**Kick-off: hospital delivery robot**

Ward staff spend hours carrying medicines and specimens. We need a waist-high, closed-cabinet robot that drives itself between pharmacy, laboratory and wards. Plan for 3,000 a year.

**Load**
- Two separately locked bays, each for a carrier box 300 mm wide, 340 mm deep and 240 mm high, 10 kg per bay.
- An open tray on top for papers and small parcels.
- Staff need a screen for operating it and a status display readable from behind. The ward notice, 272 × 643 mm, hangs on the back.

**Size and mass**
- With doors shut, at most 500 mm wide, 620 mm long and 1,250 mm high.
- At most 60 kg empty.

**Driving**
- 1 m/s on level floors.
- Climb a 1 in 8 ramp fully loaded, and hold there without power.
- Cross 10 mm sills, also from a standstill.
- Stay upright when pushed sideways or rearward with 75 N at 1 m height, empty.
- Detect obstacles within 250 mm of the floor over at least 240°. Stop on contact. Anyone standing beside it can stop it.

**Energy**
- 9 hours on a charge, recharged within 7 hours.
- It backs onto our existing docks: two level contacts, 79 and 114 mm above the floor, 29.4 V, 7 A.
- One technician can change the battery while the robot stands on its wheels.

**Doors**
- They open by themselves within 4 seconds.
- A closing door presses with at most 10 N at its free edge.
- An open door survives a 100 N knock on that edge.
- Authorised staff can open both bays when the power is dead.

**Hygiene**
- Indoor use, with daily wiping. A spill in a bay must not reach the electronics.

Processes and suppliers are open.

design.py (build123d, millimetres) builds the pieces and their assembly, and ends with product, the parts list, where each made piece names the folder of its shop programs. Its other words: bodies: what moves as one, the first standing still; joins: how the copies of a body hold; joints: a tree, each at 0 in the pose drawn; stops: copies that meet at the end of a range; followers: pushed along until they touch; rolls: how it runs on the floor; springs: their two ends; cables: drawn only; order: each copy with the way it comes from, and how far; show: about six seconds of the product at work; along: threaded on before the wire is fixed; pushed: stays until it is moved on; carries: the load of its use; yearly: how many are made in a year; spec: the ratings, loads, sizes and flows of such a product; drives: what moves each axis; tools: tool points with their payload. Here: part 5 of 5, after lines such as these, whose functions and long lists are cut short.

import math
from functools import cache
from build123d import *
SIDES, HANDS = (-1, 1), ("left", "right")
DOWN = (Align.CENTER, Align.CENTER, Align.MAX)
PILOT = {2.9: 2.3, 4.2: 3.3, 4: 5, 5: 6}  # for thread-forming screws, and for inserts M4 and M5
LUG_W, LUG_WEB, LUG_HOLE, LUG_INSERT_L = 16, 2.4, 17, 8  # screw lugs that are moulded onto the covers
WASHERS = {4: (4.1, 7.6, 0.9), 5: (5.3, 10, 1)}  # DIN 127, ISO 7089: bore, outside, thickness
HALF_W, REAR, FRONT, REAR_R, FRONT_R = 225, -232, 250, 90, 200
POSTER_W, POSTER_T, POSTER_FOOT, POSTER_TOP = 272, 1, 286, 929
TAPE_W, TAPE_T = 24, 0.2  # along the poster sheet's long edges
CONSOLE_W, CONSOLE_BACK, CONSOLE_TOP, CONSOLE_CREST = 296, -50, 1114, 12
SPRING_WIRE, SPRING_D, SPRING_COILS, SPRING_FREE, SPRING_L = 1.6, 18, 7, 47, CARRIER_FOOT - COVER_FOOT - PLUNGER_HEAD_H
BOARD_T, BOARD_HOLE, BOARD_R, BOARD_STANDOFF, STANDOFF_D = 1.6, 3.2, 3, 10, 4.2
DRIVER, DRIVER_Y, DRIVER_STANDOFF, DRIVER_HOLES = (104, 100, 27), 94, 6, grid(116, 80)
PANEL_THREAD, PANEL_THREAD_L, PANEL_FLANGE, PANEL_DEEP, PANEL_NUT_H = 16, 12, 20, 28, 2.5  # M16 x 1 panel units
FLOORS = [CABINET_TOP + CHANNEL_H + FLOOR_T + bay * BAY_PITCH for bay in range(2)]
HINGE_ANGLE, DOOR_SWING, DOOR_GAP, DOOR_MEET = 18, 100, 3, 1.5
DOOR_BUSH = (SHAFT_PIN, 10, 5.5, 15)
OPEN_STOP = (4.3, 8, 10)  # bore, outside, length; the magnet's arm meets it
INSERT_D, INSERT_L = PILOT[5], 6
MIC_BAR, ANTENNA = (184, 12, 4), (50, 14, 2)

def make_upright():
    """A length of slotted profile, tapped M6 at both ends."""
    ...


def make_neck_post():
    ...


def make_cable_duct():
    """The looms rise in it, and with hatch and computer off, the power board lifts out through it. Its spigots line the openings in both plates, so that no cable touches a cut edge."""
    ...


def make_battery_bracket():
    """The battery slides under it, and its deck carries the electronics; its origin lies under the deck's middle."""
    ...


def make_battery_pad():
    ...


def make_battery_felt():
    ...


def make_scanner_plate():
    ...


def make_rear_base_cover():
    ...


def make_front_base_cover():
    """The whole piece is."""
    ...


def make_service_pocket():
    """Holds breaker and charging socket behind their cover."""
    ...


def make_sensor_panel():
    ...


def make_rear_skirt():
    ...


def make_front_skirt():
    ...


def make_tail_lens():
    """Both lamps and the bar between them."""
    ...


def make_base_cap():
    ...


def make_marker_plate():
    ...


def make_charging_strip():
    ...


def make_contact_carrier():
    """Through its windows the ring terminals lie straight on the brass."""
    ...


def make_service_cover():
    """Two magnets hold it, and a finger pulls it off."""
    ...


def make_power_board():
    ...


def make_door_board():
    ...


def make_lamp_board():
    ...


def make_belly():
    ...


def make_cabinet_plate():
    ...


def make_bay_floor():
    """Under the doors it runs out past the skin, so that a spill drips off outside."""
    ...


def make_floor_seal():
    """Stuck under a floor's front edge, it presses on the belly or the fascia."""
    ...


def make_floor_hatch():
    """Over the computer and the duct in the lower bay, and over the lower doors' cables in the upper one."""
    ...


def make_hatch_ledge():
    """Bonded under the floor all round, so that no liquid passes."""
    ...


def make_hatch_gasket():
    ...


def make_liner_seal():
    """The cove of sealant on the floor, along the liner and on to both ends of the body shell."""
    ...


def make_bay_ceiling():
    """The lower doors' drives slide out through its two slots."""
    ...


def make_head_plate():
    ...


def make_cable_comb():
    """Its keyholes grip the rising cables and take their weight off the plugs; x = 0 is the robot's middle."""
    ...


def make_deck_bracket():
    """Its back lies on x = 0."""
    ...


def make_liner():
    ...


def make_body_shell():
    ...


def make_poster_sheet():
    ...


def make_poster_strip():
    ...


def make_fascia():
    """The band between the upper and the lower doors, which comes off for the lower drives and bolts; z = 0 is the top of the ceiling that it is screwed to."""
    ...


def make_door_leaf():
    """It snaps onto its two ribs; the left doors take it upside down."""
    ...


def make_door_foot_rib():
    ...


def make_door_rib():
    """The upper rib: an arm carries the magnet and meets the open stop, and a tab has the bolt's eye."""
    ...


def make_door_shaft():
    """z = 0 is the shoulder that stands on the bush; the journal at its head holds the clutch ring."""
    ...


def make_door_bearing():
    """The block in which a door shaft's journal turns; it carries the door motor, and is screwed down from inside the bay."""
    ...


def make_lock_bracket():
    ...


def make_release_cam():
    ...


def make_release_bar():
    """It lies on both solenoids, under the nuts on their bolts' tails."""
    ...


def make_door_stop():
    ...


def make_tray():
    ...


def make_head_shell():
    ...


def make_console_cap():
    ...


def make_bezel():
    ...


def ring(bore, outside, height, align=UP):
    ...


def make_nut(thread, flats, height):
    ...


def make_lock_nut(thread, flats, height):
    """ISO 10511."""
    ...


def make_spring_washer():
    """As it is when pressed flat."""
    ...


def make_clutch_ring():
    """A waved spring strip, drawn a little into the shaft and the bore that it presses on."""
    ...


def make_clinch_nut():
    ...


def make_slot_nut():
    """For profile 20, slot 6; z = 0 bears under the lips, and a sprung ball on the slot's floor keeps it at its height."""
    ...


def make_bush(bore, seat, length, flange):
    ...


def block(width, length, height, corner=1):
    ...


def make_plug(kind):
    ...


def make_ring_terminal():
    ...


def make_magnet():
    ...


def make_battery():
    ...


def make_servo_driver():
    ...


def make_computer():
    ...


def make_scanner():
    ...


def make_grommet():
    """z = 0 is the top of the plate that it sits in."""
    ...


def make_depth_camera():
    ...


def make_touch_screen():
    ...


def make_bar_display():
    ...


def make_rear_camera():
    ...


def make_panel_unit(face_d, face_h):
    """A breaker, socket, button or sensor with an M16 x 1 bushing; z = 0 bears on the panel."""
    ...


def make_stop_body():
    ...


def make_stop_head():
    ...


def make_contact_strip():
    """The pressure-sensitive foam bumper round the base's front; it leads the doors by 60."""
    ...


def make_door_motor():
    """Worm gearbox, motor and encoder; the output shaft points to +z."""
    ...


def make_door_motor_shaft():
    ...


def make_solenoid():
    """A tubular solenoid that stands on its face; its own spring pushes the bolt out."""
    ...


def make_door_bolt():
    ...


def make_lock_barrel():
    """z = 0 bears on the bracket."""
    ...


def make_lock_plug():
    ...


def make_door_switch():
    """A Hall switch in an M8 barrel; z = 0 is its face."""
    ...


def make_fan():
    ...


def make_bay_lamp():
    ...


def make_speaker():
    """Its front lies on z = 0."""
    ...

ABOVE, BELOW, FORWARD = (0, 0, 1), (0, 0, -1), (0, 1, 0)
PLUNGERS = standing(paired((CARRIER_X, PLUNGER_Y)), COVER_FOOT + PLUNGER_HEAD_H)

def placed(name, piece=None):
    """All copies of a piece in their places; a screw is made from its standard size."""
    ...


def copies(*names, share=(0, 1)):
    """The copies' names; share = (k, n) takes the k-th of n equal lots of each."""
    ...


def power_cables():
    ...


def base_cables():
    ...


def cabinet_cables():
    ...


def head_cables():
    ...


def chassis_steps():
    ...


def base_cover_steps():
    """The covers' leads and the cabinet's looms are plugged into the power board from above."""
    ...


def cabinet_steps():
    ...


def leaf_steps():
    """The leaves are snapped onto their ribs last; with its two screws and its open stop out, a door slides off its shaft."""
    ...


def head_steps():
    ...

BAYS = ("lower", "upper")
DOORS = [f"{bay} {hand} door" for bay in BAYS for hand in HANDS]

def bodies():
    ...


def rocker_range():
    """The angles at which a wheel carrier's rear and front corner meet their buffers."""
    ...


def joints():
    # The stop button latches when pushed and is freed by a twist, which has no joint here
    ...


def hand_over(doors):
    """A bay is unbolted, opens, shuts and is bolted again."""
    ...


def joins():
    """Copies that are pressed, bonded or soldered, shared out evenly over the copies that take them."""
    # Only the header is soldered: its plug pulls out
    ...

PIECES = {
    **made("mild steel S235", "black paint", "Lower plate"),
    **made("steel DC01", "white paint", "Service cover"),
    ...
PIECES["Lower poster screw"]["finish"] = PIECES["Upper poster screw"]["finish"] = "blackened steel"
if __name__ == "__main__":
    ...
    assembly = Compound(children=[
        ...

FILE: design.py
        *placed("Battery pad", make_battery_pad()),  # Battery pad
        *placed("Battery felt", make_battery_felt()),  # Battery felt
        *placed("Battery", make_battery()),  # Battery
        *placed("Battery bracket", make_battery_bracket()),  # Battery bracket
        *placed("Battery nut", make_clinch_nut()),  # Battery nut
        *placed("Board standoff", ring(3, STANDOFF_D, BOARD_STANDOFF)),  # Board standoff
        *placed("Driver standoff", ring(3, STANDOFF_D, DRIVER_STANDOFF)),  # Driver standoff
        *placed("Power board", make_power_board()),  # Power board
        *placed("Servo driver", make_servo_driver()),  # Servo driver
        *placed("Power plug", make_plug("Power plug")),  # Power plug
        *placed("Charge plug", make_plug("Charge plug")),  # Charge plug
        *placed("Two-pin plug", make_plug("Two-pin plug")),  # Two-pin plug
        *placed("Four-pin plug", make_plug("Four-pin plug")),  # Four-pin plug
        *placed("Eight-pin plug", make_plug("Eight-pin plug")),  # Eight-pin plug
        *placed("Three-pin plug", make_plug("Three-pin plug")),  # Three-pin plug
        *placed("Small two-pin plug", make_plug("Small two-pin plug")),  # Small two-pin plug
        *placed("Small three-pin plug", make_plug("Small three-pin plug")),  # Small three-pin plug
        *placed("Small four-pin plug", make_plug("Small four-pin plug")),  # Small four-pin plug
        *placed("Small five-pin plug", make_plug("Small five-pin plug")),  # Small five-pin plug

        *placed("Small six-pin plug", make_plug("Small six-pin plug")),  # Small six-pin plug
        *placed("Scanner plate", make_scanner_plate()),  # Scanner plate
        *placed("Laser scanner", make_scanner()),  # Laser scanner
        *placed("Neck post", make_neck_post()),  # Neck post
        *placed("Cable duct", make_cable_duct()),  # Cable duct
        *placed("Rear base cover", make_rear_base_cover()),  # Rear base cover
        *placed("Front base cover", make_front_base_cover()),  # Front base cover
        *placed("Rear skirt", make_rear_skirt()),  # Rear skirt
        *placed("Front skirt", make_front_skirt()),  # Front skirt
        *placed("Tail lens", make_tail_lens()),  # Tail lens
        *placed("Base cap", make_base_cap()),  # Base cap
        *placed("Contact strip", make_contact_strip()),  # Contact strip
        *placed("Service pocket", make_service_pocket()),  # Service pocket
        *placed("Sensor panel", make_sensor_panel()),  # Sensor panel
        *placed("Belly", make_belly()),  # Belly
        *placed("Body shell", make_body_shell()),  # Body shell
        *placed("Head shell", make_head_shell()),  # Head shell
        *placed("Console cap", make_console_cap()),  # Console cap
        *placed("Tray", make_tray()),  # Tray
        *placed("Lamp board", make_lamp_board()),  # Lamp board
        *placed("Marker plate", make_marker_plate()),  # Marker plate
        *placed("Charging strip", make_charging_strip()),  # Charging strip
        *placed("Contact carrier", make_contact_carrier()),  # Contact carrier
        *placed("Ring terminal", make_ring_terminal()),  # Ring terminal
        *placed("Terminal washer", make_spring_washer()),  # Terminal washer
        *placed("Service cover", make_service_cover()),  # Service cover
        *placed("Service magnet", make_magnet()),  # Service magnet
        *placed("Cover insert", ring(4, PILOT[4], LUG_INSERT_L, DOWN)),  # Cover insert
        *placed("Charging socket", make_panel_unit(16, 7)),  # Charging socket
        *placed("Breaker", make_panel_unit(11, 9)),  # Breaker
        *placed("Depth camera", make_depth_camera()),  # Depth camera
        *placed("Ultrasonic sensor", make_panel_unit(15, 2.5)),  # Ultrasonic sensor
        *placed("Cliff sensor", make_panel_unit(13, 2.5)),  # Cliff sensor
        *placed("Panel nut", make_nut(PANEL_THREAD, 19, PANEL_NUT_H)),  # Panel nut
        *placed("Cabinet plate", make_cabinet_plate()),  # Cabinet plate
        *placed("Computer", make_computer()),  # Computer
        *placed("Upright", make_upright()),  # Upright
        *placed("Deck bracket", make_deck_bracket()),  # Deck bracket
        *placed("Bracket nut", make_slot_nut()),  # Bracket nut
        *placed("Bracket washer", ring(*WASHERS[5])),  # Bracket washer
        *placed("Liner nut", make_slot_nut()),  # Liner nut
        *placed("Bay floor", make_bay_floor()),  # Bay floor
        *placed("Floor seal", make_floor_seal()),  # Floor seal
        *placed("Floor hatch", make_floor_hatch()),  # Floor hatch
        *placed("Hatch ledge", make_hatch_ledge()),  # Hatch ledge
        *placed("Hatch gasket", make_hatch_gasket()),  # Hatch gasket
        *placed("Liner", make_liner()),  # Liner
        *placed("Liner seal", make_liner_seal()),  # Liner seal
        *placed("Bay ceiling", make_bay_ceiling()),  # Bay ceiling
        *placed("Head plate", make_head_plate()),  # Head plate
        *placed("Shell nut", make_clinch_nut()),  # Shell nut
        *placed("Cable comb", make_cable_comb()),  # Cable comb
        *placed("Grommet", make_grommet()),  # Grommet
        *placed("Fascia", make_fascia()),  # Fascia
        *placed("Fan", make_fan()),  # Fan
        *placed("Fan nut", make_lock_nut(4, 7, 5)),  # Fan nut
        *placed("Bay lamp", make_bay_lamp()),  # Bay lamp
        *placed("Door stop", make_door_stop()),  # Door stop
        *placed("Door leaf", make_door_leaf()),  # Door leaf
        *placed("Door rib", make_door_rib()),  # Door rib
        *placed("Door foot rib", make_door_foot_rib()),  # Door foot rib
        *placed("Door shaft", make_door_shaft()),  # Door shaft
        *placed("Door bush", make_bush(*DOOR_BUSH)),  # Door bush
        *placed("Door magnet", make_magnet()),  # Door magnet
        *placed("Door switch", make_door_switch()),  # Door switch
        *placed("Door motor", make_door_motor()),  # Door motor
        *placed("Door motor shaft", make_door_motor_shaft()),  # Door motor shaft
        *placed("Door bearing", make_door_bearing()),  # Door bearing
        *placed("Clutch ring", make_clutch_ring()),  # Clutch ring
        *placed("Open stop", ring(*OPEN_STOP)),  # Open stop
        *placed("Solenoid", make_solenoid()),  # Solenoid
        *placed("Door bolt", make_door_bolt()),  # Door bolt
        *placed("Bolt nut", make_lock_nut(3, 5.5, 4)),  # Bolt nut
        *placed("Release bar", make_release_bar()),  # Release bar
        *placed("Release cam", make_release_cam()),  # Release cam
        *placed("Lock bracket", make_lock_bracket()),  # Lock bracket
        *placed("Lock barrel", make_lock_barrel()),  # Lock barrel
        *placed("Lock plug", make_lock_plug()),  # Lock plug
        *placed("Door board", make_door_board()),  # Door board
        *placed("Poster sheet", make_poster_sheet()),  # Poster sheet
        *placed("Poster strip", make_poster_strip()),  # Poster strip
        *placed("Poster tape", block(TAPE_W, POSTER_TOP - POSTER_FOOT, TAPE_T, 3)),  # Poster tape
        *placed("Poster insert", ring(5, INSERT_D, INSERT_L, DOWN)),  # Poster insert
        *placed("Console cap insert", ring(5, INSERT_D, INSERT_L, DOWN)),  # Console cap insert
        *placed("Head insert", ring(4, PILOT[4], LUG_INSERT_L, DOWN)),  # Head insert
        *placed("Bar display", make_bar_display()),  # Bar display
        *placed("Bezel", make_bezel()),  # Bezel
        *placed("Rear camera", make_rear_camera()),  # Rear camera
        *placed("Speaker", make_speaker()),  # Speaker
        *placed("Touch screen", make_touch_screen()),  # Touch screen
        *placed("Microphone bar", block(*MIC_BAR)),  # Microphone bar
        *placed("Antenna", block(*ANTENNA)),  # Antenna
        *placed("Stop button body", make_stop_body()),  # Stop button body
        *placed("Stop button head", make_stop_head()),  # Stop button head
        *placed("Power button", make_panel_unit(12, 2.5)),  # Power button
        *placed("Release button", make_panel_unit(12, 2.5)),  # Release button
        *placed("Lower plate screw"),  # Lower plate screw
        *placed("Upper plate screw"),  # Upper plate screw
        *placed("Upper buffer screw"),  # Upper buffer screw
        *placed("Pivot screw"),  # Pivot screw
        *placed("Battery stop screw"),  # Battery stop screw
        *placed("Clamp screw"),  # Clamp screw
        *placed("Battery screw"),  # Battery screw
        *placed("Power board screw"),  # Power board screw
        *placed("Driver screw"),  # Driver screw
        *placed("Scanner screw"),  # Scanner screw
        *placed("Scanner plate screw"),  # Scanner plate screw
        *placed("Neck screw"),  # Neck screw
        *placed("Rear cover screw"),  # Rear cover screw
        *placed("Skirt screw"),  # Skirt screw
        *placed("Front cover screw"),  # Front cover screw
        *placed("Cap screw"),  # Cap screw
        *placed("Strip screw"),  # Strip screw
        *placed("Terminal screw"),  # Terminal screw
        *placed("Contact carrier screw"),  # Contact carrier screw
        *placed("Lamp board screw"),  # Lamp board screw
        *placed("Depth camera screw"),  # Depth camera screw
        *placed("Upright screw"),  # Upright screw
        *placed("Belly screw"),  # Belly screw
        *placed("Cabinet screw"),  # Cabinet screw
        *placed("Computer screw"),  # Computer screw
        *placed("Bracket screw"),  # Bracket screw
        *placed("Floor screw"),  # Floor screw
        *placed("Hatch screw"),  # Hatch screw
        *placed("Ceiling screw"),  # Ceiling screw
        *placed("Liner screw"),  # Liner screw
        *placed("Rear liner screw"),  # Rear liner screw
        *placed("Fan screw"),  # Fan screw
        *placed("Bay lamp screw"),  # Bay lamp screw
        *placed("Door motor screw"),  # Door motor screw
        *placed("Solenoid screw"),  # Solenoid screw
        *placed("Rib screw"),  # Rib screw
        *placed("Door bearing screw"),  # Door bearing screw
        *placed("Open stop screw"),  # Open stop screw
        *placed("Lock bracket screw"),  # Lock bracket screw
        *placed("Cam screw"),  # Cam screw
        *placed("Fascia screw"),  # Fascia screw
        *placed("Head plate screw"),  # Head plate screw
        *placed("Door board screw"),  # Door board screw
        *placed("Shell screw"),  # Shell screw
        *placed("Lower poster screw"),  # Lower poster screw
        *placed("Upper poster screw"),  # Upper poster screw
        *placed("Display screw"),  # Display screw
        *placed("Rear camera screw"),  # Rear camera screw
        *placed("Tray screw"),  # Tray screw
        *placed("Console screw"),  # Console screw
        *placed("Head screw"),  # Head screw
        *placed("Console cap screw"),  # Console cap screw
    ])

product = {
    "name": "Hospital delivery robot",
    "yearly": 3000,
    "pieces": PIECES,
    "bodies": bodies(),
    "joints": joints(),
    "joins": joins(),
    "stops": [{"joint": f"{hand} suspension", "at": end, "between": [f"Wheel carrier-{k}", f"Buffer-{k + skip}"]} for k, hand in enumerate(HANDS, 1) for end, skip in zip(rocker_range(), (0, 2))]
             + [{"joint": f"{door} clutch", "at": DOOR_SWING, "between": [f"Door rib-{k}", f"Open stop-{k}"]} for k, door in enumerate(DOORS, 1)],
    "followers": [{"joint": f"{bay} release", "between": [f"Release bar-{k}", f"Release cam-{k}"], "pushed": True} for k, bay in enumerate(BAYS, 1)]
                 + [{"joint": f"{door} bolt", "between": [f"Bolt nut-{k + 1}", f"Release bar-{k // 2 + 1}"], "pushed": True} for k, door in enumerate(DOORS)]
                 + [{"joint": f"{hand} plunger", "between": [f"Rocker plunger-{k}", "Lower plate-1"], "toward": -1} for k, hand in enumerate(HANDS, 1)]
                 + [{"joint": f"{hand} damper", "between": [f"Shock absorber rod-{k}", f"Anvil pin-{k}"], "toward": -1} for k, hand in enumerate(HANDS, 1)],
    "springs": [{"copy": f"Rocker spring-{k}", "from": [f"{hand} plunger", list(seat.position)], "to": [f"{hand} carrier", list(seat.position + (0, 0, SPRING_L))]}
                for k, (hand, seat) in enumerate(zip(HANDS, PLUNGERS), 1)],
    "drives": [{"joint": f"{hand} wheel", "by": [f"Hub stator-{k}", f"Hub rotor-{k}"], "rated": 5, "peak": 12, "speed": 833, "brake": True} for k, hand in enumerate(HANDS, 1)]
              + [{"joint": door, "by": [f"Door motor-{k}", f"Door motor shaft-{k}"], "rated": 1.5, "peak": 1.5, "speed": 36} for k, door in enumerate(DOORS, 1)]
              + [{"joint": f"{door} bolt", "by": [f"Solenoid-{k}", f"Door bolt-{k}"], "rated": 2, "peak": 2, "speed": 100} for k, door in enumerate(DOORS, 1)],
    "rolls": {"along": FORWARD, "wheels": [[f"{hand} wheel", f"Tyre-{k}"] for k, hand in enumerate(HANDS, 1)] + [[f"castor wheel {k}", f"Castor wheels-{k}"] for k in range(1, 5)]},
    "tools": [{"on": copy, "at": [0, 0, floor], "payload_kg": 10} for copy, floor in zip(copies("Floor hatch"), FLOORS)],
    "carries": [{"on": copies("Bay floor", "Floor hatch", share=(bay, 2)), "newtons": 100} for bay in range(2)],
    # Rails
    #   25.2 V, 30 A   battery > 30 A thermal breaker, which passes the 35 A peaks > power board, on 4 mm2 leads and XT60 plugs; the board's fuses F1 to F4 reset themselves
    #   25.2 V, 30 A   drive rail: relays K1 and K2 in series > servo driver, whose capacitors are charged first through a resistor
    #   25.2 V, 0.9 A  brakes: relay K1 > fuse F1 > brake relay K3; or standby rail > release button, to push the robot by hand
    #   25.2 V, 1 A    standby rail: fuse F2 > power and release buttons, coil of the main relay K4
    #   25.2 V, 3 A    auxiliary rail: K4 > fuse F3 > computer, the servo driver's logic, 5 V converter
    #   25.2 V, 3 A    trunk: K4 > fuse F4 > door board > touch screen, both stop loops
    #   29.4 V, 7 A    charge: strips or charging socket > a pair of diodes each > fuse F5 > battery
    #   12 V, 3 A      door board's converter > fans, bay lamps, one bay's bolts at a time, and through the stop button > door bridges (each limited to 0.3 A)
    #   5 V            power board's converter > its controller, ultrasonic and cliff sensors, tail lamps (0.5 A); door board's regulator > its controller, encoders, door sensors (0.1 A)
    # Drivers and inputs
    #   hub motors, their Hall sensors and encoders   servo driver, one hybrid cable through each axle; CAN to the computer
    #   hub brakes                                    power board, one two-core cable each
    #   door motors and their encoders                a DRV8871 each on the door board, one eight-core cable each; the door switches' leads join it in its plug, and are drawn to the motor's cap
    #   stop button                                   two loops, each with its own contact, plugs and screened yellow cables: loop 1 holds K1, loop 2 holds K2 and K3. Either takes away the driver's
    #                                                 run signal at once, and after 0.8 s cuts the drive rail and closes the brakes. The power board reads both, and won't
    #                                                 start again while they differ. A third contact cuts the door bridges
    #   contact strip                                 the driver's forward-limit input, by way of the power board, so that the robot can back off; near obstacles the scanner holds it to 0.3 m/s
    #   power button, release button                  power board, by way of the door board, in a cable of their own
    #   scanner, depth cameras                        computer, USB, through the duct
    #   ultrasonic and cliff sensors, battery gauge   power board, on the RS-485 bus that joins computer, both boards and touch screen
    #   bolts, fans, bay lamps; tail lamps            transistors on the door board; on the power board
    #   bar display, rear camera, microphones, loudspeakers, antennas   touch screen, which has Ethernet (grey cable) to the computer
    "cables": power_cables() + base_cables() + cabinet_cables() + head_cables(),
    "order": chassis_steps() + base_cover_steps() + cabinet_steps() + head_steps() + leaf_steps(),
    "show": [{"move": {"roll": 500}, "seconds": 2}, *hand_over(DOORS[2:]), {"move": {"roll": 0}, "seconds": 2}, *hand_over(DOORS[:2])],
    # Rolling loaded it takes 89 W, so the 1008 Wh pack lasts 10 hours with a tenth kept back.
    "spec": {"size": [2 * HALF_W, None, CONSOLE_TOP], "grams": 50000, "volts": 25.2, "run_hours": 9},
}
